**Background**

Garages, maintenance shops and serious home workshops need a bench vise to hold work for sawing, filing, drilling and bending. It bolts near the front edge of a bench, swivels on its base, and has a flat for light hammering. We expect to sell 8,000 a year.

**Goals**

- Jaws 125 mm wide, the trade size that users' soft jaws fit.
- Opening of at least 100 mm and throat depth of at least 55 mm.
- A 200 N pull at the handle's end clamps with at least 7 kN, with the vise greased. The jaws take 10 kN without lasting bend.
- The jaw moves at least 3 mm per turn of the handle and stays put when the handle is let go.
- The vise turns through a full circle. Locked at any angle by bare hand, it resists 80 N m.
- The hammering flat is at least 55 mm square.
- Jaw faces are 45 HRC or harder and close to within 0.2 mm, to hold thin sheet.

**Constraints**

- Fixed to a flat bench top with the user's M10 bolts, each at least 40 mm inside the edge.
- With the jaws square to the edge, long upright work hangs at least 10 mm clear of the bench.
- Pulling up on long work puts 300 N m on the base.
- An overdone pull on the handle must bend something before anything breaks.
- Mass at most 11 kg, so that one person can fit it.
- Closed, it packs into 320 × 210 × 175 mm.
- Indoor use among chips, filings, oil and knocks.

The maker is a general hand-tool firm with its own machining, assembly and paint shop. Its suppliers cover sheet metal, plastics, wire work, forging, castings, welding, heat treatment, plating and standard hardware.

The designer's answer:

## What the loads ask for

The work sits well above whatever pulls the jaws together. I put the plates' centre 148 mm above the bench and the lead screw at 72 mm, so 10 kN at the jaws bends the slide with 10 kN × 76 mm = 760 N m. That moment sizes the slide and its tunnel.

The other cases are 300 N m lifting the base, 80 N m turning the swivel, and a user who pulls the handle too hard.

## Choices that set the layout

| Question | Taken | Weighed against it |
|---|---|---|
| Guiding the jaw | One U-shaped slide in a tunnel | Two round bars: 32 mm each for the same stress, so 1,610 mm² of metal against the slide's 910, and the thread lies open to chips |
| Screw lead | Tr16, 4 mm, single start | Two starts, 8 mm: about 6.9 kN at the jaws, under target, and the thread no longer holds by itself |
| Thrust on the nut | Round peg in the tunnel floor | Friction under two M10 bolts: 2 × 22.5 kN × 0.15 = 6.8 kN, below the screw's 10.3 kN |
| Swivel grip | Ring wedged into a 20° cone | Flat ring: 0.15 × 4 kN × (58 + 57) mm = 69 N m, under target |
| Bench bolts | Three lugs at quarter turns, none in front | Three at 120° on the same radius: the front pair would be 8 mm from the bench edge |
| Main castings | Ductile iron | Grey iron is brittle under hammering and overload; a weldment needs many cut pieces and still has to be machined |

## A slide that is stiff and hides the screw

The slide is 46 mm wide and 46 mm high, with 7 mm walls, open below. Its section has a second moment of about 180,000 mm⁴. Its lower edges lie 28 mm from the neutral axis, so 760 N m gives about 120 MPa, or 125 MPa close to the throat, where the top is cast slightly lower. Work gripped at the plates' top edge raises this to about 140 MPa. The closed top keeps chips off the thread.

Raised bands 48 mm wide run in a 48.3 mm tunnel, and the height has the same 0.3 mm of play. At the rated 115 mm opening the slide bears on the shelf's end and, 113 mm behind that, on the roof.

## From hand to jaw

The 180 mm handle slides until its outer knob is centred 148 mm from the screw, so 200 N gives 29.6 N m. With friction of 0.15 in the thread and 0.10 on a bronze washer under the head, the screw needs 2.87 N m per kN:

- screw pull: 29.6 / 2.87 = 10.3 kN
- slide drag at 115 mm: 2 × 0.15 × 76/113 = 0.2 of the jaw force
- jaw force: 10.3 / 1.2 = 8.6 kN

The lead angle is 5.2° and the thread's friction angle 8.8°, so the screw stays where it is left.

The screw's weakest section is the 11.3 mm thread relief: 10.3 kN / 100 mm² = 103 MPa, or about 150 MPa with torsion.

The nut stands inside the slide's channel. Its peg takes the pull. The screw runs 28 mm above the peg's middle, so the tail tries to lift with 10.3 × 28/44 = 6.6 kN. One M10 bolt, preloaded to about 22 kN, holds it down.

A spring between the front wall and a pinned washer keeps the screw's head seated and pushes the jaw open when the screw is backed out.

## Locking without a spanner

Two M10 lock screws through the body's foot pull the clamp ring up into the base and the foot down on it. A thumb gives about 4 N m, or 2 kN per screw. The cone then presses with 4 / (sin 20° + 0.15 cos 20°) = 8.3 kN, and the two faces hold 0.15 × (4 × 58 + 8.3 × 57) = 106 N m. That is with dry faces. If oil gets in and brings friction down to 0.10, they hold only 0.10 × (4 × 58 + 9.2 × 57) = 76 N m, which misses the 80 N m asked. The cone must become sharper or the lock bars longer before release. At 20° a side the cone lets go by itself. The spigot turns with 0.2 mm of play in the base's bore.

## Standing at the bench edge

The lug holes lie on an 80 mm radius. With the swivel axis 48 mm inside the edge, the bolts stand 48, 48 and 128 mm inside it. The fixed jaw's face is 64 mm ahead of the axis, so upright work clears the bench by 16 mm.

## Materials and processes at 8,000 a year

| Piece | Material | Process | What it asks of the shape |
|---|---|---|---|
| Body | Ductile iron | Sand cast on its side with a core; milled, broached, drilled | 1.5° draft from the middle plane; a tunnel open at both ends |
| Moving jaw | Ductile iron | Sand cast on its side with a core; milled, drilled | Raised bands, so little is machined |
| Base | Ductile iron | Sand cast without a core; turned, drilled | Draft both ways from the rim |
| Clamp ring | Ductile iron | Sand cast; cone turned, bosses tapped | A flat back at the parting |
| Main nut | Ductile iron | Sand cast; foot and peg milled, bored, threaded | Stock under the foot and round the peg |
| Lead screw | C45 | Forged with its head, turned, threaded, zinc plated | Thread run-out and a centre hole |
| Jaw plates (2) | C45 | Sawn, serrated, drilled, hardened, ground | All cutting before hardening |
| Handle, lock screws (2) | C10C | Cold headed, zinc plated | Modest upsets |
| Lock bars (2) | C10C | Cut from rod, plated, ends pinched | Pinches wider than the hole |
| Spring | Spring steel | Coiled | Room for 22 mm fitted length |

Bought: the bronze thrust washer, an ISO 7092 washer, a 3.2 × 22 split pin, four M6 × 20 countersunk screws and an M10 × 40 bolt. Body, moving jaw, base, clamp ring and jaw plates are painted, with guides, seats, threads, anvil and the plates' teeth and tops left bare.

## Putting it together

1. Screw a plate to each jaw.
2. Fit the handle and the lock bars, and form their free ends.
3. Slide the nut into the tunnel, drop its peg into the floor and start its bolt from below.
4. Put the thrust washer on the screw and pass the screw through the moving jaw's front wall. Add spring and washer, press the spring and fit the split pin.
5. Grease the slide and wind it in. Tighten the nut's bolt to 45 N m with the jaws shut, so that the nut lines up on the screw.
6. Add base and clamp ring from below and run in the lock screws.

## Check against the brief

| Target | Verdict |
|---|---|
| Jaws 125 mm | Met: 125 |
| Opening 100 mm | Met: 115 with the whole nut engaged |
| Throat 55 mm | Met: 65 to the plates' top, 61 to the casting's |
| 7 kN from 200 N | Calculated 8.6 kN greased; to be tested |
| Jaws take 10 kN | Slide at about 140 MPa at worst; whole load path to be tested |
| 3 mm per turn, stays put | Met: 4 mm, thread self-holding |
| Full circle; 80 N m by hand | Full circle met; 106 N m calculated dry, but 76 N m oily, a miss: cone or lock bars to be changed, then tested |
| Flat 55 mm square | Met: 75 × about 64 at its narrowest |
| 45 HRC; 0.2 mm gap | Aim 50 HRC and no gap; both to be tested |
| Bolts 40 mm inside the edge | Met: 48 at the nearest |
| Work clears bench by 10 mm | Met: 16 |
| 300 N m on the base | Estimated 105 MPa beside the side lugs; to be tested |
| Bends before it breaks | Handle should bend above about 350 N; to be tested |
| 11 kg | Met: 9.8 |
| 320 × 210 × 175 mm | Met: 286 × 190 × 158, handle centred |

Trade-offs I accept, apart from the missing opening stop, which stays open:

- With a dry thread and slide, the clamping force falls below 7 kN.
- There is no opening stop. The thread leaves the nut at 147 mm, with only 33 mm of slide under the roof; that range is for taking the slide out. A user who strays into it can pull the jaw out onto his or her feet, so a line 2 mm wide and 0.5 mm deep is milled across the slide's top, where the bending stress is only about 45 MPa. It starts to come out from under the roof at about 112 mm and stands clear at 115. The instructions warn the user not to wind past it without holding the jaw. Neither line nor warning holds the jaw back, so the slide still needs a removable stop, which isn't in the model yet.
- Work held at one end of the jaws lets the moving jaw yaw through its play, up to about 0.6 mm over the jaw width at full opening.
- The swivel has no teeth, so a long enough lever will turn it.
- Swung back over the bench, the handle cannot make a full turn, even centred, and has to be slid across at each half turn.

design.py (build123d, millimetres) builds the pieces and their assembly, and ends with product, the parts list, where each made piece names the folder of its shop programs. Its other words: bodies: what moves as one, the first standing still; joints: a tree, each at 0 in the pose drawn; after: joints that move first; holds_by: the pair that keeps a setting, or hand, or load; stops: copies that meet at the end of a range; couples: gears, screws, belts and cables; springs: their two ends; order: each copy with the way it comes from, and how far; show: about six seconds of the product at work; stands: false if it is held, hung or bolted down; mounted: what a wall, door or bench holds; set: formed after fitting; comes_out: pulls right out; edge: stands at a table's edge; yearly: how many are made in a year; spec: the ratings, loads, sizes and flows of such a product.

FILE: design.py
"""Swivel-base bench vise. The jaws lie along x, the lead screw along y with its handle at +y."""
from math import cos, radians, sin, tan

from build123d import *


DRAFT = 1.5  # body, moving jaw and nut part on their middle plane, base and ring on a level one
STOCK, FINE_STOCK = 2, 1.6  # on cast faces that are machined
FILLET, EDGE = 3, 2  # inside corners and outside edges of the castings

# Jaws
JAW_W, JAW_Y = 125, 64  # the plates meet at JAW_Y
HEAD_BOTTOM, HEAD_BEVEL, HEAD_TOP = 130, 149, 154
LEDGE, NECK_FRONT, HEAD_BACK = 5, 18, 27  # each from JAW_Y
HORN_BACK = ((22, 152), (43, HEAD_BOTTOM), (54, 100))  # an arc: from JAW_Y, and height
HORN_SIDE = ((58, 24), (33, 50))  # its slant in plan: x, and from JAW_Y
PLATE_T, PLATE_H, PLATE_Z = 10, 20, 148
TOOTH_PITCH, TOOTH_DEPTH, TOOTH_ANGLE, TOOTH_GROOVES = 4, 0.8, 45, 37  # crossed V grooves
JAW_SCREW_X, JAW_SCREW_D, JAW_TAP, JAW_DRILL = 35, 6, 12.5, 14.5  # M6
PLATE_HOLE, SINK_D, JAW_SCREW_HEAD = 6.6, 15.4, 13.44  # seat of an ISO 10642 M6 head below the teeth

# Slide
SLIDE_W, SLIDE_BOTTOM, SLIDE_TOP, SLIDE_REAR, SLIDE_FRONT, SLIDE_RAKE = 46, 47, 93, -126, 117, 6
BAND_W, BAND_BOTTOM, BAND_BLEND = 48, 80, 2.5
BAND_END, TOP_END = 42, 58  # the milled bands and top end inside the tunnel
CHANNEL_W, THROAT_R, BEAD_R, BEAD_Z = 32, 18, 4, 97
FLARE_X, FLARE_R = 37, 35  # the neck widens from the slide to the head
FRONT_WALL, BORE_D, BORE_MOUTH = 14, 17, 18
PLAY = 0.3  # of the slide in the tunnel, in width and in height
OPENING = 115  # rated, with the whole nut engaged
LINE_W, LINE_DEPTH = 2, 0.5  # a line across the slide's top that warns of the rated opening

# Body
FOOT_R, FOOT_TOP, NOTCH_Z = 60, 41, 38
WALL_X, SHOULDER_Z, NECK_X, COVE_R = 31, 111, 28, 13
ANVIL_W, ANVIL_REAR, ANVIL_FRONT, ANVIL_BOTTOM, ANVIL_TOP, RECESS_Z = 75, -63, 3, 97, 114, 100
BRACE_X, BRACE_W, BRACE_REAR, BRACE_KNEE, BRACE_ANGLE = 34, 11, -22, 65, 45
RIB_X, RIB_Y, RIB_W, RIB_BOTTOM, RIB_KNEE, RIB_R, RIB_SWEEP = 41, 49, 17, 26, 74, 32, 50
FLOOR_REAR, SHELF_END = -30, 106  # the floor that carries the slide

# Base and clamp ring
BASE_R, BASE_RIM, BASE_H = 68, 12, 23
LUG_AT, LUG_R, LUG_BLEND, LUG_HOLE = 80, 15, 7, 12  # for M10 bench bolts
BASE_FRONT = 45  # the side without a lug, which faces the bench's edge; the body stands swivelled from it
LUG_STEP, LUGS = 90, 3  # one behind and one on each side
BENCH_EDGE = 48  # ahead of the swivel's axis, so that long work hangs clear of the bench
BASE_BORE_R, RECESS_R, SPIGOT_H, SPIGOT_PLAY = 55.5, 59.5, 3, 0.2  # the body turns on a spigot in the bore
CONE_TOP, CONE_ANGLE = 19, 20  # the ring wedges into a cone under the bore, too blunt to stick
RING_IN_R, FLANGE_R, RING_BOTTOM, RING_TOP, BOSS_R = 47, 58.5, 3, 18.5, 11

# Swivel locks
LOCK_X, LOCK_HEAD_D, LOCK_HEAD_H = 48, 16.5, 23.5
LOCK_SEAT_D, LOCK_SEAT_Z = 17.5, 39.5  # a spot face takes draft and skin off under each head
M10, M10_PITCH, M10_HOLE, LOCK_L, LOCK_THREAD = 10, 1.5, 11, 36, 19
BAR_D, BAR_L, BAR_HOLE, BAR_Z = 7, 56, 8, 12.5
PINCH_L, PINCH_RAMP, PINCH_W, PINCH_T = 7, 1.5, 9.5, 4.5

# Lead screw and handle
AXIS_Z, SCREW_TIP = 72, -119
SCREW_D, LEAD, ROOT_D, ROOT_W, FLANK = 16, 4, 11.5, 1.4, 15  # Tr16x4 7H/7e, ISO 2904
TIP_D = 11
CENTRE_D, CENTRE_ANGLE = 3, 60  # the tailstock's centre hole stays in the tip
THREAD_L, RELIEF_W, RELIEF_D, UNDER_HEAD_R = 152, 8, 11.3, 0.4
SCREW_HEAD_D, SCREW_HEAD_L, HANDLE_Y, HANDLE_HOLE, HANDLE_MOUTH = 28, 41, 143, 13, 15
HANDLE_D, HANDLE_L, HANDLE_SHIFT, KNOB_D, KNOB_L, KNOB_END_D = 12, 180, 7, 16.5, 13, 14
SPRING_D, SPRING_WIRE, SPRING_L, SPRING_FREE = 23, 2.5, 22, 30
WASHER_D, WASHER_BORE, WASHER_T, PIN_D, PIN_HOLE = 28, 17, 2.5, 2.9, 3.2  # ISO 7092 washer, ISO 1234 split pin
THRUST_T = 2  # a bronze washer under the head, greased like the thread and the slide

# Main nut
NUT_D, NUT_L, NUT_BORE, NUT_ROOT_D, NUT_MOUTH = 28, 28, 12.3, 16.5, 17  # Tr16x4, from y = 0 forward
TAIL_L, TAIL_T = 28, 15
PEG_Y, PEG_HOLE, PEG_PLAY, PEG_H = 8, 20, 0.3, 6  # a peg in the tunnel's floor takes the screw's pull
NUT_BOLT_Y, NUT_BOLT_L = -16, 40  # holds the tail down from below, at 45 N m with thread locker

SHANK_L = SLIDE_FRONT + THRUST_T - SCREW_TIP
SPRING_Y = SLIDE_FRONT - FRONT_WALL - SPRING_L
PIN_HOLE_Y = SPRING_Y - WASHER_T - PIN_D + PIN_HOLE / 2
STEP_Z, TAIL_TOP = PLATE_Z - PLATE_H / 2, SLIDE_BOTTOM + TAIL_T
SPIGOT_R, SPIGOT_Z, PEG_R = BASE_BORE_R - SPIGOT_PLAY / 2, BASE_H - SPIGOT_H, (PEG_HOLE - PEG_PLAY) / 2
LUG_FIRST, TAPER = BASE_FRONT + LUG_STEP, tan(radians(CONE_ANGLE))
CONE_BOTTOM, RING_R = CONE_TOP - (RECESS_R - BASE_BORE_R) / TAPER, BASE_BORE_R + (CONE_TOP - RING_TOP) * TAPER
CENTRE_DEPTH = CENTRE_D / 2 / tan(radians(CENTRE_ANGLE / 2))
NUT_GROOVE = (SCREW_TIP + LEAD / 2) % LEAD  # in step with the lead screw's thread
FACE_TOP = BEAD_Z - BEAD_R - 2  # of the slide's milled front
LINE_Y = TOP_END - OPENING + LINE_W  # clear of the tunnel's roof at the rated opening
BASE_PARTING = BASE_RIM - EDGE
BAR_RUN = BAR_L / 2 - PINCH_L + PINCH_RAMP * (BAR_HOLE - BAR_D) / (PINCH_W - BAR_D) - LOCK_HEAD_D / 2  # from the middle to its stop
BELOW, ABOVE = (Align.CENTER, Align.CENTER, Align.MAX), (Align.CENTER, Align.CENTER, Align.MIN)


def on_axis(y):
    """A place on the lead screw's axis, with z along it."""
    return Pos(0, y, AXIS_Z) * Rot(-90, 0, 0)


def outline(*corners):
    """A flat shape through corners (u, v), or (u, v, radius) where one is rounded."""
    with BuildSketch() as shape:
        Polygon(*[c[:2] for c in corners], align=None)
        for u, v, radius in (c for c in corners if len(c) == 3):
            fillet(shape.vertices().sort_by_distance((u, v))[0], radius)
    return shape.sketch


def band(u0, u1, v0, v1):
    return outline((u0, v0), (u1, v0), (u1, v1), (u0, v1))


def drafted(view, x, reach=None, edge=0):
    """Half a casting: its side view as it is at x, drafted from the middle plane out to reach, its outer edges rounded."""
    with BuildPart() as half:
        extrude(Plane.YZ * view, reach or x, dir=(1, 0, 0))
        draft(half.faces().sort_by(Axis.X)[1:-1], Plane.YZ.offset(x), DRAFT)
        if edge:
            fillet(half.faces().sort_by(Axis.X)[-1].edges(), edge)
    return half.part


def turned(section):
    """A solid of revolution about z, from its half section (r, z)."""
    with BuildPart() as solid:
        revolve(Plane.XZ * section, Axis.Z)
    return solid.part


def thread_grooves(root_r, crest_r, start, turns):
    """The groove of a right-hand trapezoidal thread about z, one solid a turn."""
    mouth = ROOT_W / 2 + abs(crest_r - root_r) * tan(radians(FLANK))
    section = outline((root_r, -ROOT_W / 2), (crest_r, -mouth), (crest_r, mouth), (root_r, ROOT_W / 2))
    with BuildPart() as turn:
        sweep(Plane.XZ * section, Edge.make_helix(LEAD, LEAD, root_r), is_frenet=True)
    return [Pos(0, 0, start + k * LEAD) * turn.part for k in range(turns)]


def jaw_head(way):
    """Half the head behind a jaw plate, as cast: way is -1 for the fixed jaw and 1 for the moving one."""
    rows = [(LEDGE, HEAD_BOTTOM), (LEDGE, STEP_Z + STOCK), (PLATE_T - STOCK, STEP_Z + STOCK, EDGE), (PLATE_T - STOCK, HEAD_TOP + STOCK),
            (HEAD_BACK - 3, HEAD_TOP + STOCK), (HEAD_BACK, HEAD_BEVEL), (HEAD_BACK, HEAD_BOTTOM)]
    return drafted(outline(*[(JAW_Y + way * d, *rest) for d, *rest in rows]), JAW_W / 2, edge=1)


def horn(way, stand, x, flank):
    """Half a jaw on its neck. stand: the side view of what carries it, x from the middle; flank: the front view's corners."""
    arc = [(JAW_Y + way * d, z) for d, z in HORN_BACK]
    slant = [(side, JAW_Y + way * d) for side, d in HORN_SIDE]
    front = JAW_Y + way * NECK_FRONT
    with BuildSketch() as view:
        with BuildLine():
            ThreePointArc(*arc)
            Polyline(arc[2], (front, arc[2][1]), (front, arc[0][1]), arc[0])
        make_face()
        add(stand)
        add(outline((front + way, HEAD_BOTTOM - 8), (front, HEAD_BOTTOM - 4, 5), (front - way * 6, HEAD_BOTTOM + 2), (front + way, HEAD_BOTTOM + 2)))  # gusset under the ledge
    with BuildPart() as neck:
        add(drafted(view.sketch, x, slant[0][0]))
        hollow = outline((x, 0), *flank, (JAW_W, HEAD_BOTTOM + 3), (JAW_W, 0))
        extrude(Plane.XZ * hollow, 2 * JAW_W, both=True, mode=Mode.SUBTRACT)
        corner = outline(*slant, (JAW_W, slant[1][1]), (JAW_W, slant[0][1]))
        extrude(Plane.XY.offset(HEAD_BOTTOM) * corner, HEAD_TOP - HEAD_BOTTOM, both=True, mode=Mode.SUBTRACT)
        back = neck.faces().sort_by_distance((1, *arc[1]))[0]
        facet = neck.faces().sort_by_distance((slant[0][0] - 6, slant[0][1] + way * 6, HEAD_BOTTOM + 3))[0]
        crest = (back.edges() + facet.edges()).filter_by(lambda e: 1 < e.center().X < slant[0][0] - 1)
        fillet(crest.filter_by_position(Axis.Z, SHOULDER_Z - 2.5, HEAD_BEVEL), 1.5)
        add(jaw_head(way))
        behind_head = lambda edge: (edge.center().Y - JAW_Y) * way > HEAD_BACK - 0.5 and edge.center().Z > HEAD_BOTTOM + 1
        fillet(neck.edges(Select.NEW).filter_by(behind_head), FILLET)
    return neck.part


def jaw_seat(way):
    """What is machined from a jaw's head: its top, the step for the plate, and two tapped holes."""
    with BuildPart() as cuts:
        with Locations((0, JAW_Y, HEAD_TOP)):
            Box(2 * JAW_W, 3 * HEAD_BACK, PLATE_H, align=ABOVE)
        with Locations((0, JAW_Y, PLATE_Z)):
            Box(2 * JAW_W, 2 * PLATE_T, PLATE_H)
        with Locations(Pos(0, JAW_Y + way * PLATE_T, PLATE_Z) * Rot(-90 * way, 0, 0)), GridLocations(2 * JAW_SCREW_X, 0, 2, 1):
            Cylinder(JAW_SCREW_D / 2, JAW_TAP, align=ABOVE)
            Cylinder(JAW_SCREW_D / 2 - 0.5, JAW_DRILL, align=ABOVE)
    return cuts.part


def body_foot():
    """Half the round foot, with stock below."""
    with BuildPart() as foot:
        add(drafted(band(-JAW_W, JAW_W, SPIGOT_Z - STOCK, FOOT_TOP), FOOT_R, JAW_W))
        Cylinder(FOOT_R, 2 * FOOT_TOP, align=ABOVE, mode=Mode.INTERSECT)
        fillet(foot.faces().sort_by(Axis.Z)[-1].edges().filter_by(GeomType.LINE, reverse=True), 1.5)
    return foot.part


def body_rib():
    """The round rib that arches up beside the tunnel's mouth."""
    with BuildSketch() as arch:
        with BuildLine():
            Line((RIB_Y, RIB_BOTTOM), (RIB_Y, RIB_KNEE))
            CenterArc((RIB_Y - RIB_R, RIB_KNEE), RIB_R, 0, RIB_SWEEP)
            offset(amount=RIB_W / 2)
        make_face()
        split(bisect_by=Plane.XZ.offset(-RIB_BOTTOM), keep=Keep.BOTTOM)
    with BuildPart() as rib:
        add(drafted(arch.sketch, RIB_X))
        fillet(rib.faces().sort_by(Axis.X)[-1].edges().sort_by(Axis.Z)[1:], RIB_W / 2 - 2)
    return rib.part


def body_casting():
    """The body with its machining stock, before the tunnel is cored. Its outlines are side views (y, z)."""
    slant = lambda y, z: (y - (z - BRACE_KNEE) * tan(radians(BRACE_ANGLE)), z)
    inner, front, low = BRACE_REAR + BRACE_W / 2, RIB_Y + RIB_W / 2 + 2.5, RIB_BOTTOM + 1
    nose = slant(inner, ANVIL_BOTTOM - 4)
    wall = outline((nose[0], SHOULDER_Z - 3), nose, (inner, BRACE_KNEE), (inner, low), (front, low), (front, RIB_KNEE + 18, 30),
                   (JAW_Y - NECK_FRONT - 3, SHOULDER_Z), (JAW_Y - 2 * NECK_FRONT, SHOULDER_Z), (JAW_Y - 2 * NECK_FRONT, SHOULDER_Z - 3))
    flank = [(WALL_X, SHOULDER_Z, 3), (NECK_X, SHOULDER_Z + 3, 4), (NECK_X, HEAD_BOTTOM - 1.5, COVE_R)]
    anvil = outline((ANVIL_REAR, ANVIL_BOTTOM, 1.5), (ANVIL_FRONT, ANVIL_BOTTOM, FILLET), (ANVIL_FRONT, ANVIL_TOP + STOCK), (ANVIL_REAR, ANVIL_TOP + STOCK))
    brace = outline((BRACE_REAR, low + 3), (BRACE_REAR + BRACE_W, low + 3), (BRACE_REAR + BRACE_W, BRACE_KNEE + 7, 10),
                    slant(BRACE_REAR + BRACE_W + 7, RECESS_Z + 3), slant(BRACE_REAR, RECESS_Z + 3), (BRACE_REAR, BRACE_KNEE, 5))
    floor = outline((FLOOR_REAR - FILLET, low + 1), (front + 4, low + 1), (SHELF_END, NOTCH_Z - 1, 9),
                    (SHELF_END, SLIDE_BOTTOM + STOCK), (FLOOR_REAR - FILLET, SLIDE_BOTTOM + STOCK))
    gutter = outline((ANVIL_FRONT - 1, ANVIL_TOP), (ANVIL_FRONT + 4.5, SHOULDER_Z - 3.5, FILLET), (ANVIL_FRONT + 12, ANVIL_TOP),
                     (ANVIL_FRONT + 12, RECESS_Z), (ANVIL_FRONT - 1, RECESS_Z))  # rounds the groove between anvil and neck
    raised = [(body_foot(), FILLET), (drafted(anvil, ANVIL_W / 2, edge=1), EDGE), (body_rib(), EDGE),
              (drafted(brace, BRACE_X, edge=1.5), 1.4)]  # what stands out from the wall, and its blend
    on_wall = lambda edge: edge.center().X > WALL_X - 0.1 and edge.center().Z > FOOT_TOP + 0.4
    with BuildPart() as body:
        add(horn(-1, wall, WALL_X, flank))
        for feature, blend in raised:
            add(feature)
            fillet(body.edges(Select.NEW).filter_by(on_wall), blend)
        add([drafted(floor, SLIDE_W / 2, edge=EDGE), drafted(gutter, NECK_X - 2)])
        mirror(about=Plane.YZ)
    return body.part


def body_core():
    """The tunnel less its stock, the room behind it, and a print at each end."""
    rear, step = ANVIL_REAR - 25, FLOOR_REAR - FINE_STOCK
    with BuildPart() as core:
        add(drafted(band(rear + 5, SHELF_END + 25, SLIDE_BOTTOM + FINE_STOCK, SLIDE_TOP - FINE_STOCK), 0, BAND_W / 2 - FINE_STOCK, EDGE))
        add(drafted(outline((rear, NOTCH_Z), (step, NOTCH_Z, FILLET), (step, RECESS_Z, FILLET), (rear, RECESS_Z)), 0, BAND_W / 2 + 1, EDGE))
        mirror(about=Plane.YZ)
    return core.part


def make_body():
    with BuildPart() as body:
        add(body_casting())
        add([body_core(), jaw_seat(-1)], mode=Mode.SUBTRACT)
        add(turned(outline((0, 0), (BASE_R, 0), (BASE_R, BASE_H), (SPIGOT_R, BASE_H), (SPIGOT_R, SPIGOT_Z), (0, SPIGOT_Z))), mode=Mode.SUBTRACT)
        extrude(Plane.XY.offset(ANVIL_TOP) * band(-JAW_W, JAW_W, 2 * ANVIL_REAR, ANVIL_FRONT + STOCK), 2 * STOCK, mode=Mode.SUBTRACT)
        with Locations((0, 0, SLIDE_BOTTOM)):  # broached tunnel and shelf
            Box(BAND_W + PLAY, 3 * SHELF_END, SLIDE_TOP - SLIDE_BOTTOM + PLAY, align=ABOVE, mode=Mode.SUBTRACT)
        with Locations((0, 0, LOCK_SEAT_Z)), GridLocations(2 * LOCK_X, 0, 2, 1):
            Cylinder(LOCK_SEAT_D / 2, 2 * STOCK, align=ABOVE, mode=Mode.SUBTRACT)
            Cylinder(M10_HOLE / 2, FOOT_TOP, align=BELOW, mode=Mode.SUBTRACT)
        for y, hole in ((NUT_BOLT_Y, M10_HOLE), (PEG_Y, PEG_HOLE)):
            with Locations((0, y, SLIDE_BOTTOM)):
                Cylinder(hole / 2, SLIDE_BOTTOM, align=BELOW, mode=Mode.SUBTRACT)
    return body.part


def jaw_casting():
    """The moving jaw with its machining stock, before the channel is cored."""
    rear = lambda z: (SLIDE_REAR + (z - SLIDE_BOTTOM) * tan(radians(SLIDE_RAKE)), z)
    bottom, top, front, neck = SLIDE_BOTTOM - STOCK, SLIDE_TOP - 1, SLIDE_FRONT + FINE_STOCK, JAW_Y + NECK_FRONT
    with BuildSketch() as slide:
        add(outline(rear(bottom), (front, bottom), (front, BEAD_Z), (neck + 5, HEAD_BOTTOM), (neck, HEAD_BOTTOM), (neck, top, THROAT_R), rear(top)))
        with Locations((SLIDE_FRONT - 0.5, BEAD_Z)):
            Circle(BEAD_R)
    flank = [(SLIDE_W / 2, SHOULDER_Z - 3, FLARE_R), (FLARE_X, HEAD_BOTTOM - 1, FILLET)]
    guide = outline(rear(BAND_BOTTOM), (BAND_END, BAND_BOTTOM), (BAND_END, SLIDE_TOP + FINE_STOCK), rear(SLIDE_TOP + FINE_STOCK))
    pad = band(0, TOP_END, BAND_BOTTOM, SLIDE_TOP + FINE_STOCK)
    with BuildPart() as jaw:
        add(horn(1, slide.sketch, SLIDE_W / 2, flank))
        fillet(jaw.edges().sort_by_distance((SLIDE_W / 2, *rear(AXIS_Z)))[0], 1.5)
        add([drafted(guide, SLIDE_W / 2, BAND_W / 2 + FINE_STOCK), drafted(pad, SLIDE_W / 2)])
        fillet(jaw.edges().sort_by_distance((SLIDE_W / 2, 0, BAND_BOTTOM))[0], BAND_BLEND)
        mirror(about=Plane.YZ)
    return jaw.part


def jaw_core():
    """The channel round the lead screw, with prints below and behind."""
    with BuildPart() as core:
        add(drafted(band(SLIDE_REAR - 25, SLIDE_FRONT - FRONT_WALL, SLIDE_BOTTOM - 20, SLIDE_TOP), SPRING_D / 2, CHANNEL_W))
        with BuildSketch(Plane.XZ):
            SlotCenterToCenter(2 * AXIS_Z, CHANNEL_W, rotation=90)
        extrude(amount=2 * JAW_W, both=True, mode=Mode.INTERSECT)
        fillet(core.faces().sort_by(Axis.Y)[-1].edges().filter_by(lambda e: e.center().X > CHANNEL_W / 2 - 6), EDGE)
        mirror(about=Plane.YZ)
    return core.part


def make_moving_jaw():
    with BuildPart() as jaw:
        add(jaw_casting())
        add([jaw_core(), jaw_seat(1)], mode=Mode.SUBTRACT)
        split(bisect_by=Plane.XY.offset(SLIDE_BOTTOM))
        with BuildSketch(Plane.XZ.offset(-TOP_END - STOCK)):  # milled top and side bands
            add(band(-BAND_W, BAND_W, BAND_BOTTOM - 2 * STOCK, BEAD_Z))
            add(band(-BAND_W / 2, BAND_W / 2, 0, SLIDE_TOP), mode=Mode.SUBTRACT)
        extrude(amount=SHANK_L, mode=Mode.SUBTRACT)
        extrude(Plane.YZ * band(SLIDE_FRONT, SLIDE_FRONT + 5, 0, FACE_TOP), BAND_W, both=True, mode=Mode.SUBTRACT)
        with Locations((0, LINE_Y, SLIDE_TOP)):
            Box(2 * BAND_W, LINE_W, 2 * LINE_DEPTH, mode=Mode.SUBTRACT)
        with Locations(on_axis(SLIDE_FRONT)):
            CounterSinkHole(BORE_D / 2, BORE_MOUTH / 2, FRONT_WALL + 1, counter_sink_angle=90)
    return jaw.part


def base_casting():
    """The base with its machining stock; it narrows both ways from its parting."""
    lean, inside = (BASE_RIM + STOCK) * tan(radians(DRAFT)), BASE_BORE_R - STOCK
    with BuildPart() as lug:
        with BuildSketch(Plane.XY.offset(BASE_RIM)):
            SlotCenterToCenter(2 * LUG_AT, 2 * LUG_R)
            split(bisect_by=Plane.YZ.offset(RECESS_R - 5))
        extrude(amount=-BASE_RIM - STOCK, taper=DRAFT)
        fillet(lug.faces().sort_by(Axis.Z)[-1].edges().sort_by(Axis.X)[1:], EDGE)
    with BuildPart() as base:
        add(turned(outline((0, -STOCK), (BASE_R - lean, -STOCK), (BASE_R, BASE_RIM - 0.5, FILLET), (FOOT_R - 1, BASE_H + STOCK), (0, BASE_H + STOCK))))
        with PolarLocations(0, LUGS, LUG_FIRST, LUGS * LUG_STEP):
            add(lug.part)
        fillet(base.edges(Select.NEW).filter_by_position(Axis.Z, 0, BASE_H), LUG_BLEND)
        add(turned(outline((0, -STOCK), (RECESS_R - STOCK, -STOCK), (inside - lean, BASE_PARTING),
                           (inside + 0.1, BASE_H + STOCK), (0, BASE_H + STOCK))), mode=Mode.SUBTRACT)
    return base.part

def make_base():
    with BuildPart() as base:
        add(base_casting())
        Cylinder(2 * LUG_AT, BASE_H, align=ABOVE, mode=Mode.INTERSECT)
        add(turned(outline((0, 0), (RECESS_R, 0), (RECESS_R, CONE_BOTTOM), (BASE_BORE_R, CONE_TOP), (BASE_BORE_R, BASE_H), (0, BASE_H))), mode=Mode.SUBTRACT)
        with PolarLocations(LUG_AT, LUGS, LUG_FIRST, LUGS * LUG_STEP):
            Hole(LUG_HOLE / 2)
    return base.part

def ring_casting():
    """The clamp ring with its machining stock; it narrows upward from its flat back."""
    top = RING_TOP + STOCK
    with BuildPart() as ring:
        add(turned(outline((0, RING_BOTTOM), (FLANGE_R, RING_BOTTOM), (FLANGE_R - (top - RING_BOTTOM) * tan(radians(DRAFT)), top), (0, top))))
        with BuildSketch(Plane.XY.offset(top)) as hollow:
            Circle(RING_IN_R)
            with GridLocations(2 * LOCK_X, 0, 2, 1):
                Circle(BOSS_R, mode=Mode.SUBTRACT)
            fillet(hollow.vertices(), 2 * FILLET)
        extrude(amount=RING_BOTTOM - top, mode=Mode.SUBTRACT)
        draft(ring.faces().filter_by(GeomType.CYLINDER), Plane.XY.offset(top), DRAFT)
    return ring.part


def make_clamp_ring():
    with BuildPart() as ring:
        add(ring_casting())
        add(turned(outline((0, 0), (RING_R + RING_TOP * TAPER, 0), (RING_R, RING_TOP), (0, RING_TOP))), mode=Mode.INTERSECT)
        with GridLocations(2 * LOCK_X, 0, 2, 1):
            Hole(M10 / 2)
    return ring.part


def nut_casting():
    """The main nut with stock under its foot and round its peg; the bore is drilled."""
    sole = SLIDE_BOTTOM - FINE_STOCK
    view = outline((-TAIL_L, TAIL_TOP, EDGE), (-TAIL_L, sole), (NUT_L, sole), (NUT_L, SLIDE_TOP), (0, SLIDE_TOP), (0, TAIL_TOP, EDGE))
    peg = band(-PEG_R - FINE_STOCK, PEG_R + FINE_STOCK, sole - PEG_H, SLIDE_BOTTOM)
    with BuildPart() as nut:
        add(drafted(view, NUT_D / 2, NUT_D))
        with BuildSketch(Plane.XZ):
            SlotCenterToCenter(2 * AXIS_Z, NUT_D, rotation=90)
        extrude(amount=JAW_W, both=True, mode=Mode.INTERSECT)
        add(Pos(0, PEG_Y) * drafted(peg, PEG_R + FINE_STOCK))
        mirror(about=Plane.YZ)
    return nut.part


def make_main_nut():
    end, mouth, lead_in = NUT_L / 2 + 1, NUT_MOUTH / 2 + 1, (NUT_L - NUT_MOUTH + NUT_BORE) / 2
    bore = turned(outline((0, -end), (mouth, -end), (NUT_BORE / 2, -lead_in), (NUT_BORE / 2, lead_in), (mouth, end), (0, end)))
    with BuildPart() as nut:
        add(nut_casting())
        split(bisect_by=Plane.XY.offset(SLIDE_BOTTOM))
        with Locations((0, PEG_Y, SLIDE_BOTTOM)):
            Cylinder(PEG_R, PEG_H, align=BELOW)
        with Locations((0, NUT_BOLT_Y, TAIL_TOP)):
            Hole(M10 / 2)
        with Locations(on_axis(NUT_L / 2)):
            add(bore, mode=Mode.SUBTRACT)
        for groove in thread_grooves(NUT_ROOT_D / 2, NUT_BORE / 2 - 0.2, NUT_GROOVE - 2 * LEAD, NUT_L // LEAD + 3):
            add(on_axis(0) * groove, mode=Mode.SUBTRACT)
    return nut.part


def make_lead_screw():
    r, root, head, end = SCREW_D / 2, ROOT_D / 2, SCREW_HEAD_D / 2, SHANK_L + SCREW_HEAD_L
    with BuildPart() as screw:
        add(turned(outline((0, CENTRE_DEPTH), (CENTRE_D / 2, 0), (TIP_D / 2, 0), (r, r - TIP_D / 2), (r, THREAD_L), (RELIEF_D / 2, THREAD_L), (RELIEF_D / 2, THREAD_L + RELIEF_W),
                           (r, THREAD_L + RELIEF_W), (r, SHANK_L, UNDER_HEAD_R), (head, SHANK_L), (head, end - 1), (head - 1, end), (0, end))))
        add(thread_grooves(root, r + 0.2, -LEAD, THREAD_L // LEAD + 2), mode=Mode.SUBTRACT)
        with Locations([Pos(side * head, 0, HANDLE_Y - SCREW_TIP) * Rot(0, side * 90, 0) for side in (1, -1)]):
            CounterSinkHole(HANDLE_HOLE / 2, HANDLE_MOUTH / 2, SCREW_HEAD_D, counter_sink_angle=90)
        with Locations(Pos(0, 0, PIN_HOLE_Y - SCREW_TIP) * Rot(90, 0, 0)):
            Cylinder(PIN_HOLE / 2, 2 * SCREW_D, mode=Mode.SUBTRACT)
    return screw.part


def knob_arc():
    """The barrel of a handle knob as (r, z), from the rod to the end."""
    end = HANDLE_L / 2
    return Edge.make_three_point_arc((HANDLE_D / 2, end - KNOB_L), (KNOB_D / 2, end - KNOB_L / 2 + 1), (KNOB_END_D / 2, end))


def make_handle():
    with BuildPart() as handle:
        with BuildSketch(Plane.XZ):
            with BuildLine():
                add(arc := knob_arc())
                Polyline(arc @ 1, (0, HANDLE_L / 2), (0, 0), (HANDLE_D / 2, 0), arc @ 0)
            make_face()
        revolve(axis=Axis.Z)
        mirror(about=Plane.XY)
    return handle.part


def make_lock_screw():
    r, head = M10 / 2, LOCK_HEAD_D / 2
    with BuildPart() as screw:
        add(turned(outline((0, -LOCK_L), (r - 1, -LOCK_L), (r, 1 - LOCK_L), (r, 0, 0.4), (head, 0, 0.6), (head, LOCK_HEAD_H - 1), (head - 1, LOCK_HEAD_H), (0, LOCK_HEAD_H))))
        with Locations(Pos(0, 0, BAR_Z) * Rot(90, 0, 0)):
            Cylinder(BAR_HOLE / 2, 2 * LOCK_HEAD_D, mode=Mode.SUBTRACT)
    return screw.part


def make_lock_bar():
    r, end, start = BAR_D / 2, BAR_L / 2, BAR_L / 2 - PINCH_L
    with BuildPart() as bar:
        add(turned(outline((0, 0), (r, 0), (r, start), (PINCH_W / 2, start + PINCH_RAMP), (PINCH_W / 2, end, EDGE), (0, end))))
        flat = outline((PINCH_W, start), (r + 0.5, start), (PINCH_T / 2, start + 2 * PINCH_RAMP, 1), (PINCH_T / 2, end), (PINCH_W, end))
        for side in (Plane.YZ, Plane.YZ.rotated((0, 0, 180))):
            extrude(side * flat, PINCH_W, both=True, mode=Mode.SUBTRACT)
        mirror(about=Plane.XY)
    return bar.part


def make_jaw_plate():
    vee = Plane.XZ * outline((0, -TOOTH_DEPTH), (1 + TOOTH_DEPTH, 1), (-1 - TOOTH_DEPTH, 1))
    groove = extrude(vee, PLATE_H, both=True)
    with BuildPart() as plate:
        Box(JAW_W, PLATE_H, PLATE_T, align=BELOW)
        for angle in (TOOTH_ANGLE, -TOOTH_ANGLE):
            with GridLocations(TOOTH_PITCH, 0, TOOTH_GROOVES, 1):
                add(groove, rotation=(0, 0, angle), mode=Mode.SUBTRACT)
        with GridLocations(2 * JAW_SCREW_X, 0, 2, 1):
            CounterSinkHole(PLATE_HOLE / 2, SINK_D / 2, counter_sink_angle=90)
    return plate.part


def make_spring():
    """The room that the fitted coil takes."""
    with BuildPart() as spring:
        Cylinder(SPRING_D / 2, SPRING_L, align=ABOVE)
        Hole(SPRING_D / 2 - SPRING_WIRE)
    return spring.part


def make_washer(thickness):
    with BuildPart() as washer:
        Cylinder(WASHER_D / 2, thickness, align=ABOVE)
        Hole(WASHER_BORE / 2)
    return washer.part


def make_split_pin():
    """ISO 1234, 3.2 x 22, its legs opened."""
    r = SCREW_D / 2
    with BuildPart() as pin:
        Cylinder(PIN_D / 2, SCREW_D + 2.5)
        with Locations(Pos(0, 0, -r - 3.2) * Rot(90, 0, 0)):
            Torus(2, 0.9)
        with Locations([Pos(0, 0, r + 0.9) * Rot(0, spread, 0) for spread in (75, -75)]):
            Cylinder(0.7, 5, align=ABOVE)
    return pin.part


def make_jaw_screw():
    """ISO 10642 M6 x 20."""
    with BuildPart() as screw:
        add(turned(outline((0, 0), (JAW_SCREW_HEAD / 2, 0), (3, 3 - JAW_SCREW_HEAD / 2), (3, -19.4), (2.4, -20), (0, -20))))
        with BuildSketch():
            RegularPolygon(2, 6, major_radius=False)
        extrude(amount=-2.6, mode=Mode.SUBTRACT)
    return screw.part


def make_nut_bolt():
    """ISO 4017 M10 x 40."""
    with BuildPart() as bolt:
        with BuildSketch():
            RegularPolygon(8, 6, major_radius=False)
        extrude(amount=6.4)
        Cylinder(M10 / 2, NUT_BOLT_L, align=BELOW)
    return bolt.part


if __name__ == "__main__":
    plate, jaw_screw, lock_screw, lock_bar = make_jaw_plate(), make_jaw_screw(), make_lock_screw(), make_lock_bar()
    faces = [Pos(0, JAW_Y, PLATE_Z) * Rot(turn, 0, 0) for turn in (-90, 90)]
    locks = [Rot(0, 0, turn) * Pos(LOCK_X, 0, LOCK_SEAT_Z) for turn in (0, 180)]
    assembly = Compound(children=[
        Location() * make_base(),  # Base-1
        Location() * make_clamp_ring(),  # Clamp ring-1
        Location() * make_body(),  # Body-1
        Location() * make_main_nut(),  # Main nut-1
        Pos(0, NUT_BOLT_Y, SPIGOT_Z) * Rot(180, 0, 0) * make_nut_bolt(),  # Nut bolt-1
        Location() * make_moving_jaw(),  # Moving jaw-1
        *[face * plate for face in faces],  # Jaw plate
        *[face * Pos(x, 0, (JAW_SCREW_HEAD - SINK_D) / 2) * jaw_screw for face in faces for x in (-JAW_SCREW_X, JAW_SCREW_X)],  # Jaw screw
        on_axis(SCREW_TIP) * make_lead_screw(),  # Lead screw-1
        Pos(-HANDLE_SHIFT, HANDLE_Y, AXIS_Z) * Rot(0, 90, 0) * make_handle(),  # Handle-1
        on_axis(SPRING_Y) * make_spring(),  # Spring-1
        on_axis(SPRING_Y - WASHER_T) * make_washer(WASHER_T),  # Spring washer-1
        on_axis(SLIDE_FRONT) * make_washer(THRUST_T),  # Thrust washer-1
        Pos(0, SPRING_Y - WASHER_T - PIN_D / 2, AXIS_Z) * make_split_pin(),  # Split pin-1
        *[lock * lock_screw for lock in locks],  # Lock screw
        *[lock * Pos(0, -BAR_RUN, BAR_Z) * Rot(90, 0, 0) * lock_bar for lock in locks],  # Lock bar
    ])

BLUE = "#1464dc paint"  # hammer finish; anvil, guides, seats and the plates' teeth and tops are masked and stay bare
RUN_OUT = NUT_L - SCREW_TIP  # the opening at which the thread leaves the nut
HANDLE_RUN = knob_arc().intersect(Axis((HANDLE_HOLE / 2, 0, 0), (0, 1, 0)))[0].Y - (SCREW_HEAD_D - HANDLE_MOUTH + HANDLE_HOLE) / 2  # until a knob meets the head
SIDES = {1: 1, 2: -1}  # each lock, and its side in x
SLACK = {f"slacken {n}": 180 for n in SIDES}  # half a turn of each lock
DROP = -M10_PITCH / 2  # lets the clamp ring sink so far


def thread(male, d, pitch, start, end):
    return {"male": male, "d": d, "pitch": pitch, "from": start, "to": end}


product = {
    "name": "Swivel-base bench vise, 125 mm",
    "yearly": 8000,
    "pieces": {
        "Base": {"folder": "base", "material": "ductile iron", "finish": BLUE},
        "Clamp ring": {"folder": "clamp_ring", "material": "ductile iron", "finish": "grey paint",  # its cone grips the base bare and dry
                       "threads": [thread(False, M10, M10_PITCH, [s * LOCK_X, 0, RING_TOP], [s * LOCK_X, 0, RING_BOTTOM]) for s in SIDES.values()]},
        "Body": {"folder": "body", "material": "ductile iron", "finish": BLUE},
        "Moving jaw": {"folder": "moving_jaw", "material": "ductile iron", "finish": BLUE},
        "Main nut": {"folder": "main_nut", "material": "ductile iron", "finish": "cast iron",
                     "threads": [thread(False, M10, M10_PITCH, [0, NUT_BOLT_Y, SLIDE_BOTTOM], [0, NUT_BOLT_Y, TAIL_TOP])]},
        "Jaw plate": {"folder": "jaw_plate", "material": "steel C45", "finish": BLUE},
        "Lead screw": {"folder": "lead_screw", "material": "steel C45", "finish": "zinc steel"},
        "Handle": {"folder": "handle", "material": "cold-heading steel C10C", "finish": "zinc steel", "set": True},
        "Lock screw": {"folder": "lock_screw", "material": "cold-heading steel C10C", "finish": "zinc steel",
                       "threads": [thread(True, M10, M10_PITCH, [0, 0, LOCK_THREAD - LOCK_L], [0, 0, -LOCK_L])]},
        "Lock bar": {"folder": "lock_bar", "material": "cold-heading steel C10C", "finish": "zinc steel", "set": True},
        "Spring": {"folder": "spring", "material": "spring steel", "finish": "blackened steel"},
        "Spring washer": {"bought": "washer ISO 7092 16", "material": "steel", "finish": "zinc steel", "grams": 8},
        "Thrust washer": {"bought": "bronze thrust washer 17 x 28 x 2", "material": "phosphor bronze", "finish": "bronze", "grams": 7},
        "Split pin": {"bought": "split pin ISO 1234 3.2 x 22", "material": "steel", "finish": "zinc steel", "grams": 1.5, "set": True},
        "Jaw screw": {"bought": "ISO10642 M6x20"},
        "Nut bolt": {"bought": "ISO4017 M10x40"},
    },
    "bodies": {
        "base": ["Base-1"],
        "ring": ["Clamp ring-1"],
        "body": ["Body-1", "Main nut-1", "Nut bolt-1", "Jaw plate-1", "Jaw screw-1", "Jaw screw-2"],
        "jaw": ["Moving jaw-1", "Jaw plate-2", "Jaw screw-3", "Jaw screw-4", "Spring-1"],
        "screw": ["Lead screw-1", "Thrust washer-1", "Spring washer-1", "Split pin-1"],
        "handle": ["Handle-1"],
        **{f"lock {n}": [f"Lock screw-{n}"] for n in SIDES},
        **{f"bar {n}": [f"Lock bar-{n}"] for n in SIDES},
    },
    "joints": [
        {"name": "swivel", "type": "hinge", "on": "base", "moves": "body", "at": [0, 0, BASE_H], "axis": [0, 0, 1],
         "after": {**SLACK, "sink": DROP}, "holds_by": ["Clamp ring-1", "Base-1"]},
        {"name": "sink", "type": "slide", "on": "body", "moves": "ring", "at": [0, 0, RING_TOP], "axis": [0, 0, 1], "range": [DROP, 0],
         "after": SLACK},  # slackened further, the ring sinks until it lies on the bench
        {"name": "open", "type": "slide", "on": "body", "moves": "jaw", "at": [0, 0, AXIS_Z], "axis": [0, 1, 0], "range": [0, RUN_OUT], "comes_out": True},
        {"name": "wind", "type": "hinge", "on": "jaw", "moves": "screw", "at": [0, SLIDE_FRONT, AXIS_Z], "axis": [0, 1, 0], "range": [0, 360 * RUN_OUT / LEAD],
         "holds_by": ["Thrust washer-1", "Moving jaw-1"]},  # the spring keeps head and washer pressed on the jaw
        {"name": "slide handle", "type": "slide", "on": "screw", "moves": "handle", "at": [0, HANDLE_Y, AXIS_Z], "axis": [1, 0, 0],
         "range": [HANDLE_SHIFT - HANDLE_RUN, HANDLE_SHIFT + HANDLE_RUN], "holds_by": "hand"},
        *[{"name": f"slacken {n}", "type": "screw", "on": "ring", "moves": f"lock {n}", "at": [s * LOCK_X, 0, LOCK_SEAT_Z], "axis": [0, 0, 1], "pitch": M10_PITCH,
           "range": [0, 180]} for n, s in SIDES.items()],  # with its bar slid across at each half turn, a lock winds on and comes out
        *[{"name": f"slide bar {n}", "type": "slide", "on": f"lock {n}", "moves": f"bar {n}", "at": [s * LOCK_X, 0, LOCK_SEAT_Z + BAR_Z], "axis": [0, s, 0],
           "range": [0, 2 * BAR_RUN], "holds_by": "hand"} for n, s in SIDES.items()],
    ],
    "couples": [{"follows": "open", "drive": "wind", "ratio": LEAD / 360, "between": ["Main nut-1", "Lead screw-1"]}],
    "stops": [
        {"joint": "sink", "at": 0, "between": ["Clamp ring-1", "Base-1"]},
        {"joint": "sink", "at": DROP, "between": ["Lock screw-1", "Body-1"]},
        {"joint": "open", "at": 0, "between": ["Jaw plate-2", "Jaw plate-1"]},
        *[{"joint": "slide handle", "at": HANDLE_SHIFT + end, "between": ["Handle-1", "Lead screw-1"]} for end in (-HANDLE_RUN, HANDLE_RUN)],
        *[{"joint": f"slide bar {n}", "at": end, "between": [f"Lock bar-{n}", f"Lock screw-{n}"]} for n in SIDES for end in (0, 2 * BAR_RUN)],
    ],
    "springs": [{"copy": "Spring-1", "from": ["screw", [0, SPRING_Y, AXIS_Z]], "to": ["jaw", [0, SPRING_Y + SPRING_L, AXIS_Z]]}],
    "order": [
        {"put": ["Body-1"]},
        {"put": ["Jaw plate-1"], "from": [0, 1, 0], "travel": 20},
        {"put": ["Jaw screw-1", "Jaw screw-2"], "from": [0, 1, 0], "travel": 25},
        {"put": ["Main nut-1"], "path": [[0, 0, PEG_H + 0.5], [0, -100, 0]]},
        {"put": ["Nut bolt-1"], "from": [0, 0, -1], "travel": NUT_BOLT_L + 5},
        {"group": "spindle", "steps": [
            {"put": ["Lead screw-1"]},
            {"put": ["Handle-1"], "from": [-1, 0, 0], "travel": 120},
            {"put": ["Thrust washer-1"], "from": [0, -1, 0], "travel": 245}]},
        {"group": "slide", "steps": [
            {"put": ["Moving jaw-1"]},
            {"put": ["Jaw plate-2"], "from": [0, -1, 0], "travel": 20},
            {"put": ["Jaw screw-3", "Jaw screw-4"], "from": [0, -1, 0], "travel": 25},
            {"put": ["@spindle"], "from": [0, 1, 0], "travel": 245},
            {"put": ["Spring-1"], "from": [0, -1, 0], "travel": 235},
            {"put": ["Spring washer-1"], "from": [0, -1, 0], "travel": 215},
            {"put": ["Split pin-1"], "from": [0, 0, -1], "travel": 40}]},  # the spring is held pressed while the pin goes in
        {"put": ["@slide"], "from": [0, 1, 0], "travel": 240},  # wound in by its screw once that meets the nut
        {"put": ["Base-1"], "from": [0, 0, -1], "travel": 30},
        {"put": ["Clamp ring-1"], "from": [0, 0, -1], "travel": 30},
        *[step for n, s in SIDES.items() for step in (
            {"group": f"lock {n}", "steps": [{"put": [f"Lock screw-{n}"]}, {"put": [f"Lock bar-{n}"], "from": [0, -s, 0], "travel": 40}]},
            {"put": [f"@lock {n}"], "path": [[0, 0, LOCK_L + 2], [s * 40, 0, 0]]})],  # screwed in, its bar slid across at each half turn
    ],
    "show": [
        {"move": {"wind": 15 * 360}, "seconds": 2.5},
        {"move": {**SLACK, "sink": DROP}, "seconds": 0.5},
        {"move": {"swivel": -45}, "seconds": 1},
        {"move": dict.fromkeys([*SLACK, "sink"], 0), "seconds": 0.5},
        {"move": {"wind": 0}, "seconds": 2.5},
    ],
    "stands": False, "mounted": ["Base-1"], "edge": [cos(radians(BASE_FRONT)), sin(radians(BASE_FRONT)), BENCH_EDGE],
    "spec": {
        "size": [HANDLE_L, 286, 158], "grams": 9800, "mates": [["Base-1", f"PCD {2 * LUG_AT}"]],
        "work": [{"drive": "wind", "by": "arm", "out": "open", "travel": OPENING, "newtons": 7000}],
        "loads": [{"joint": "wind", "newton_metres": 30}, *[{"joint": lock, "newton_metres": 7.5} for lock in SLACK],
                  *[{"on": f"Jaw plate-{n}", "newtons": 10000, "way": [0, way, 0], "at": [0, JAW_Y, PLATE_Z]} for n, way in ((1, -1), (2, 1))]],
    },
}
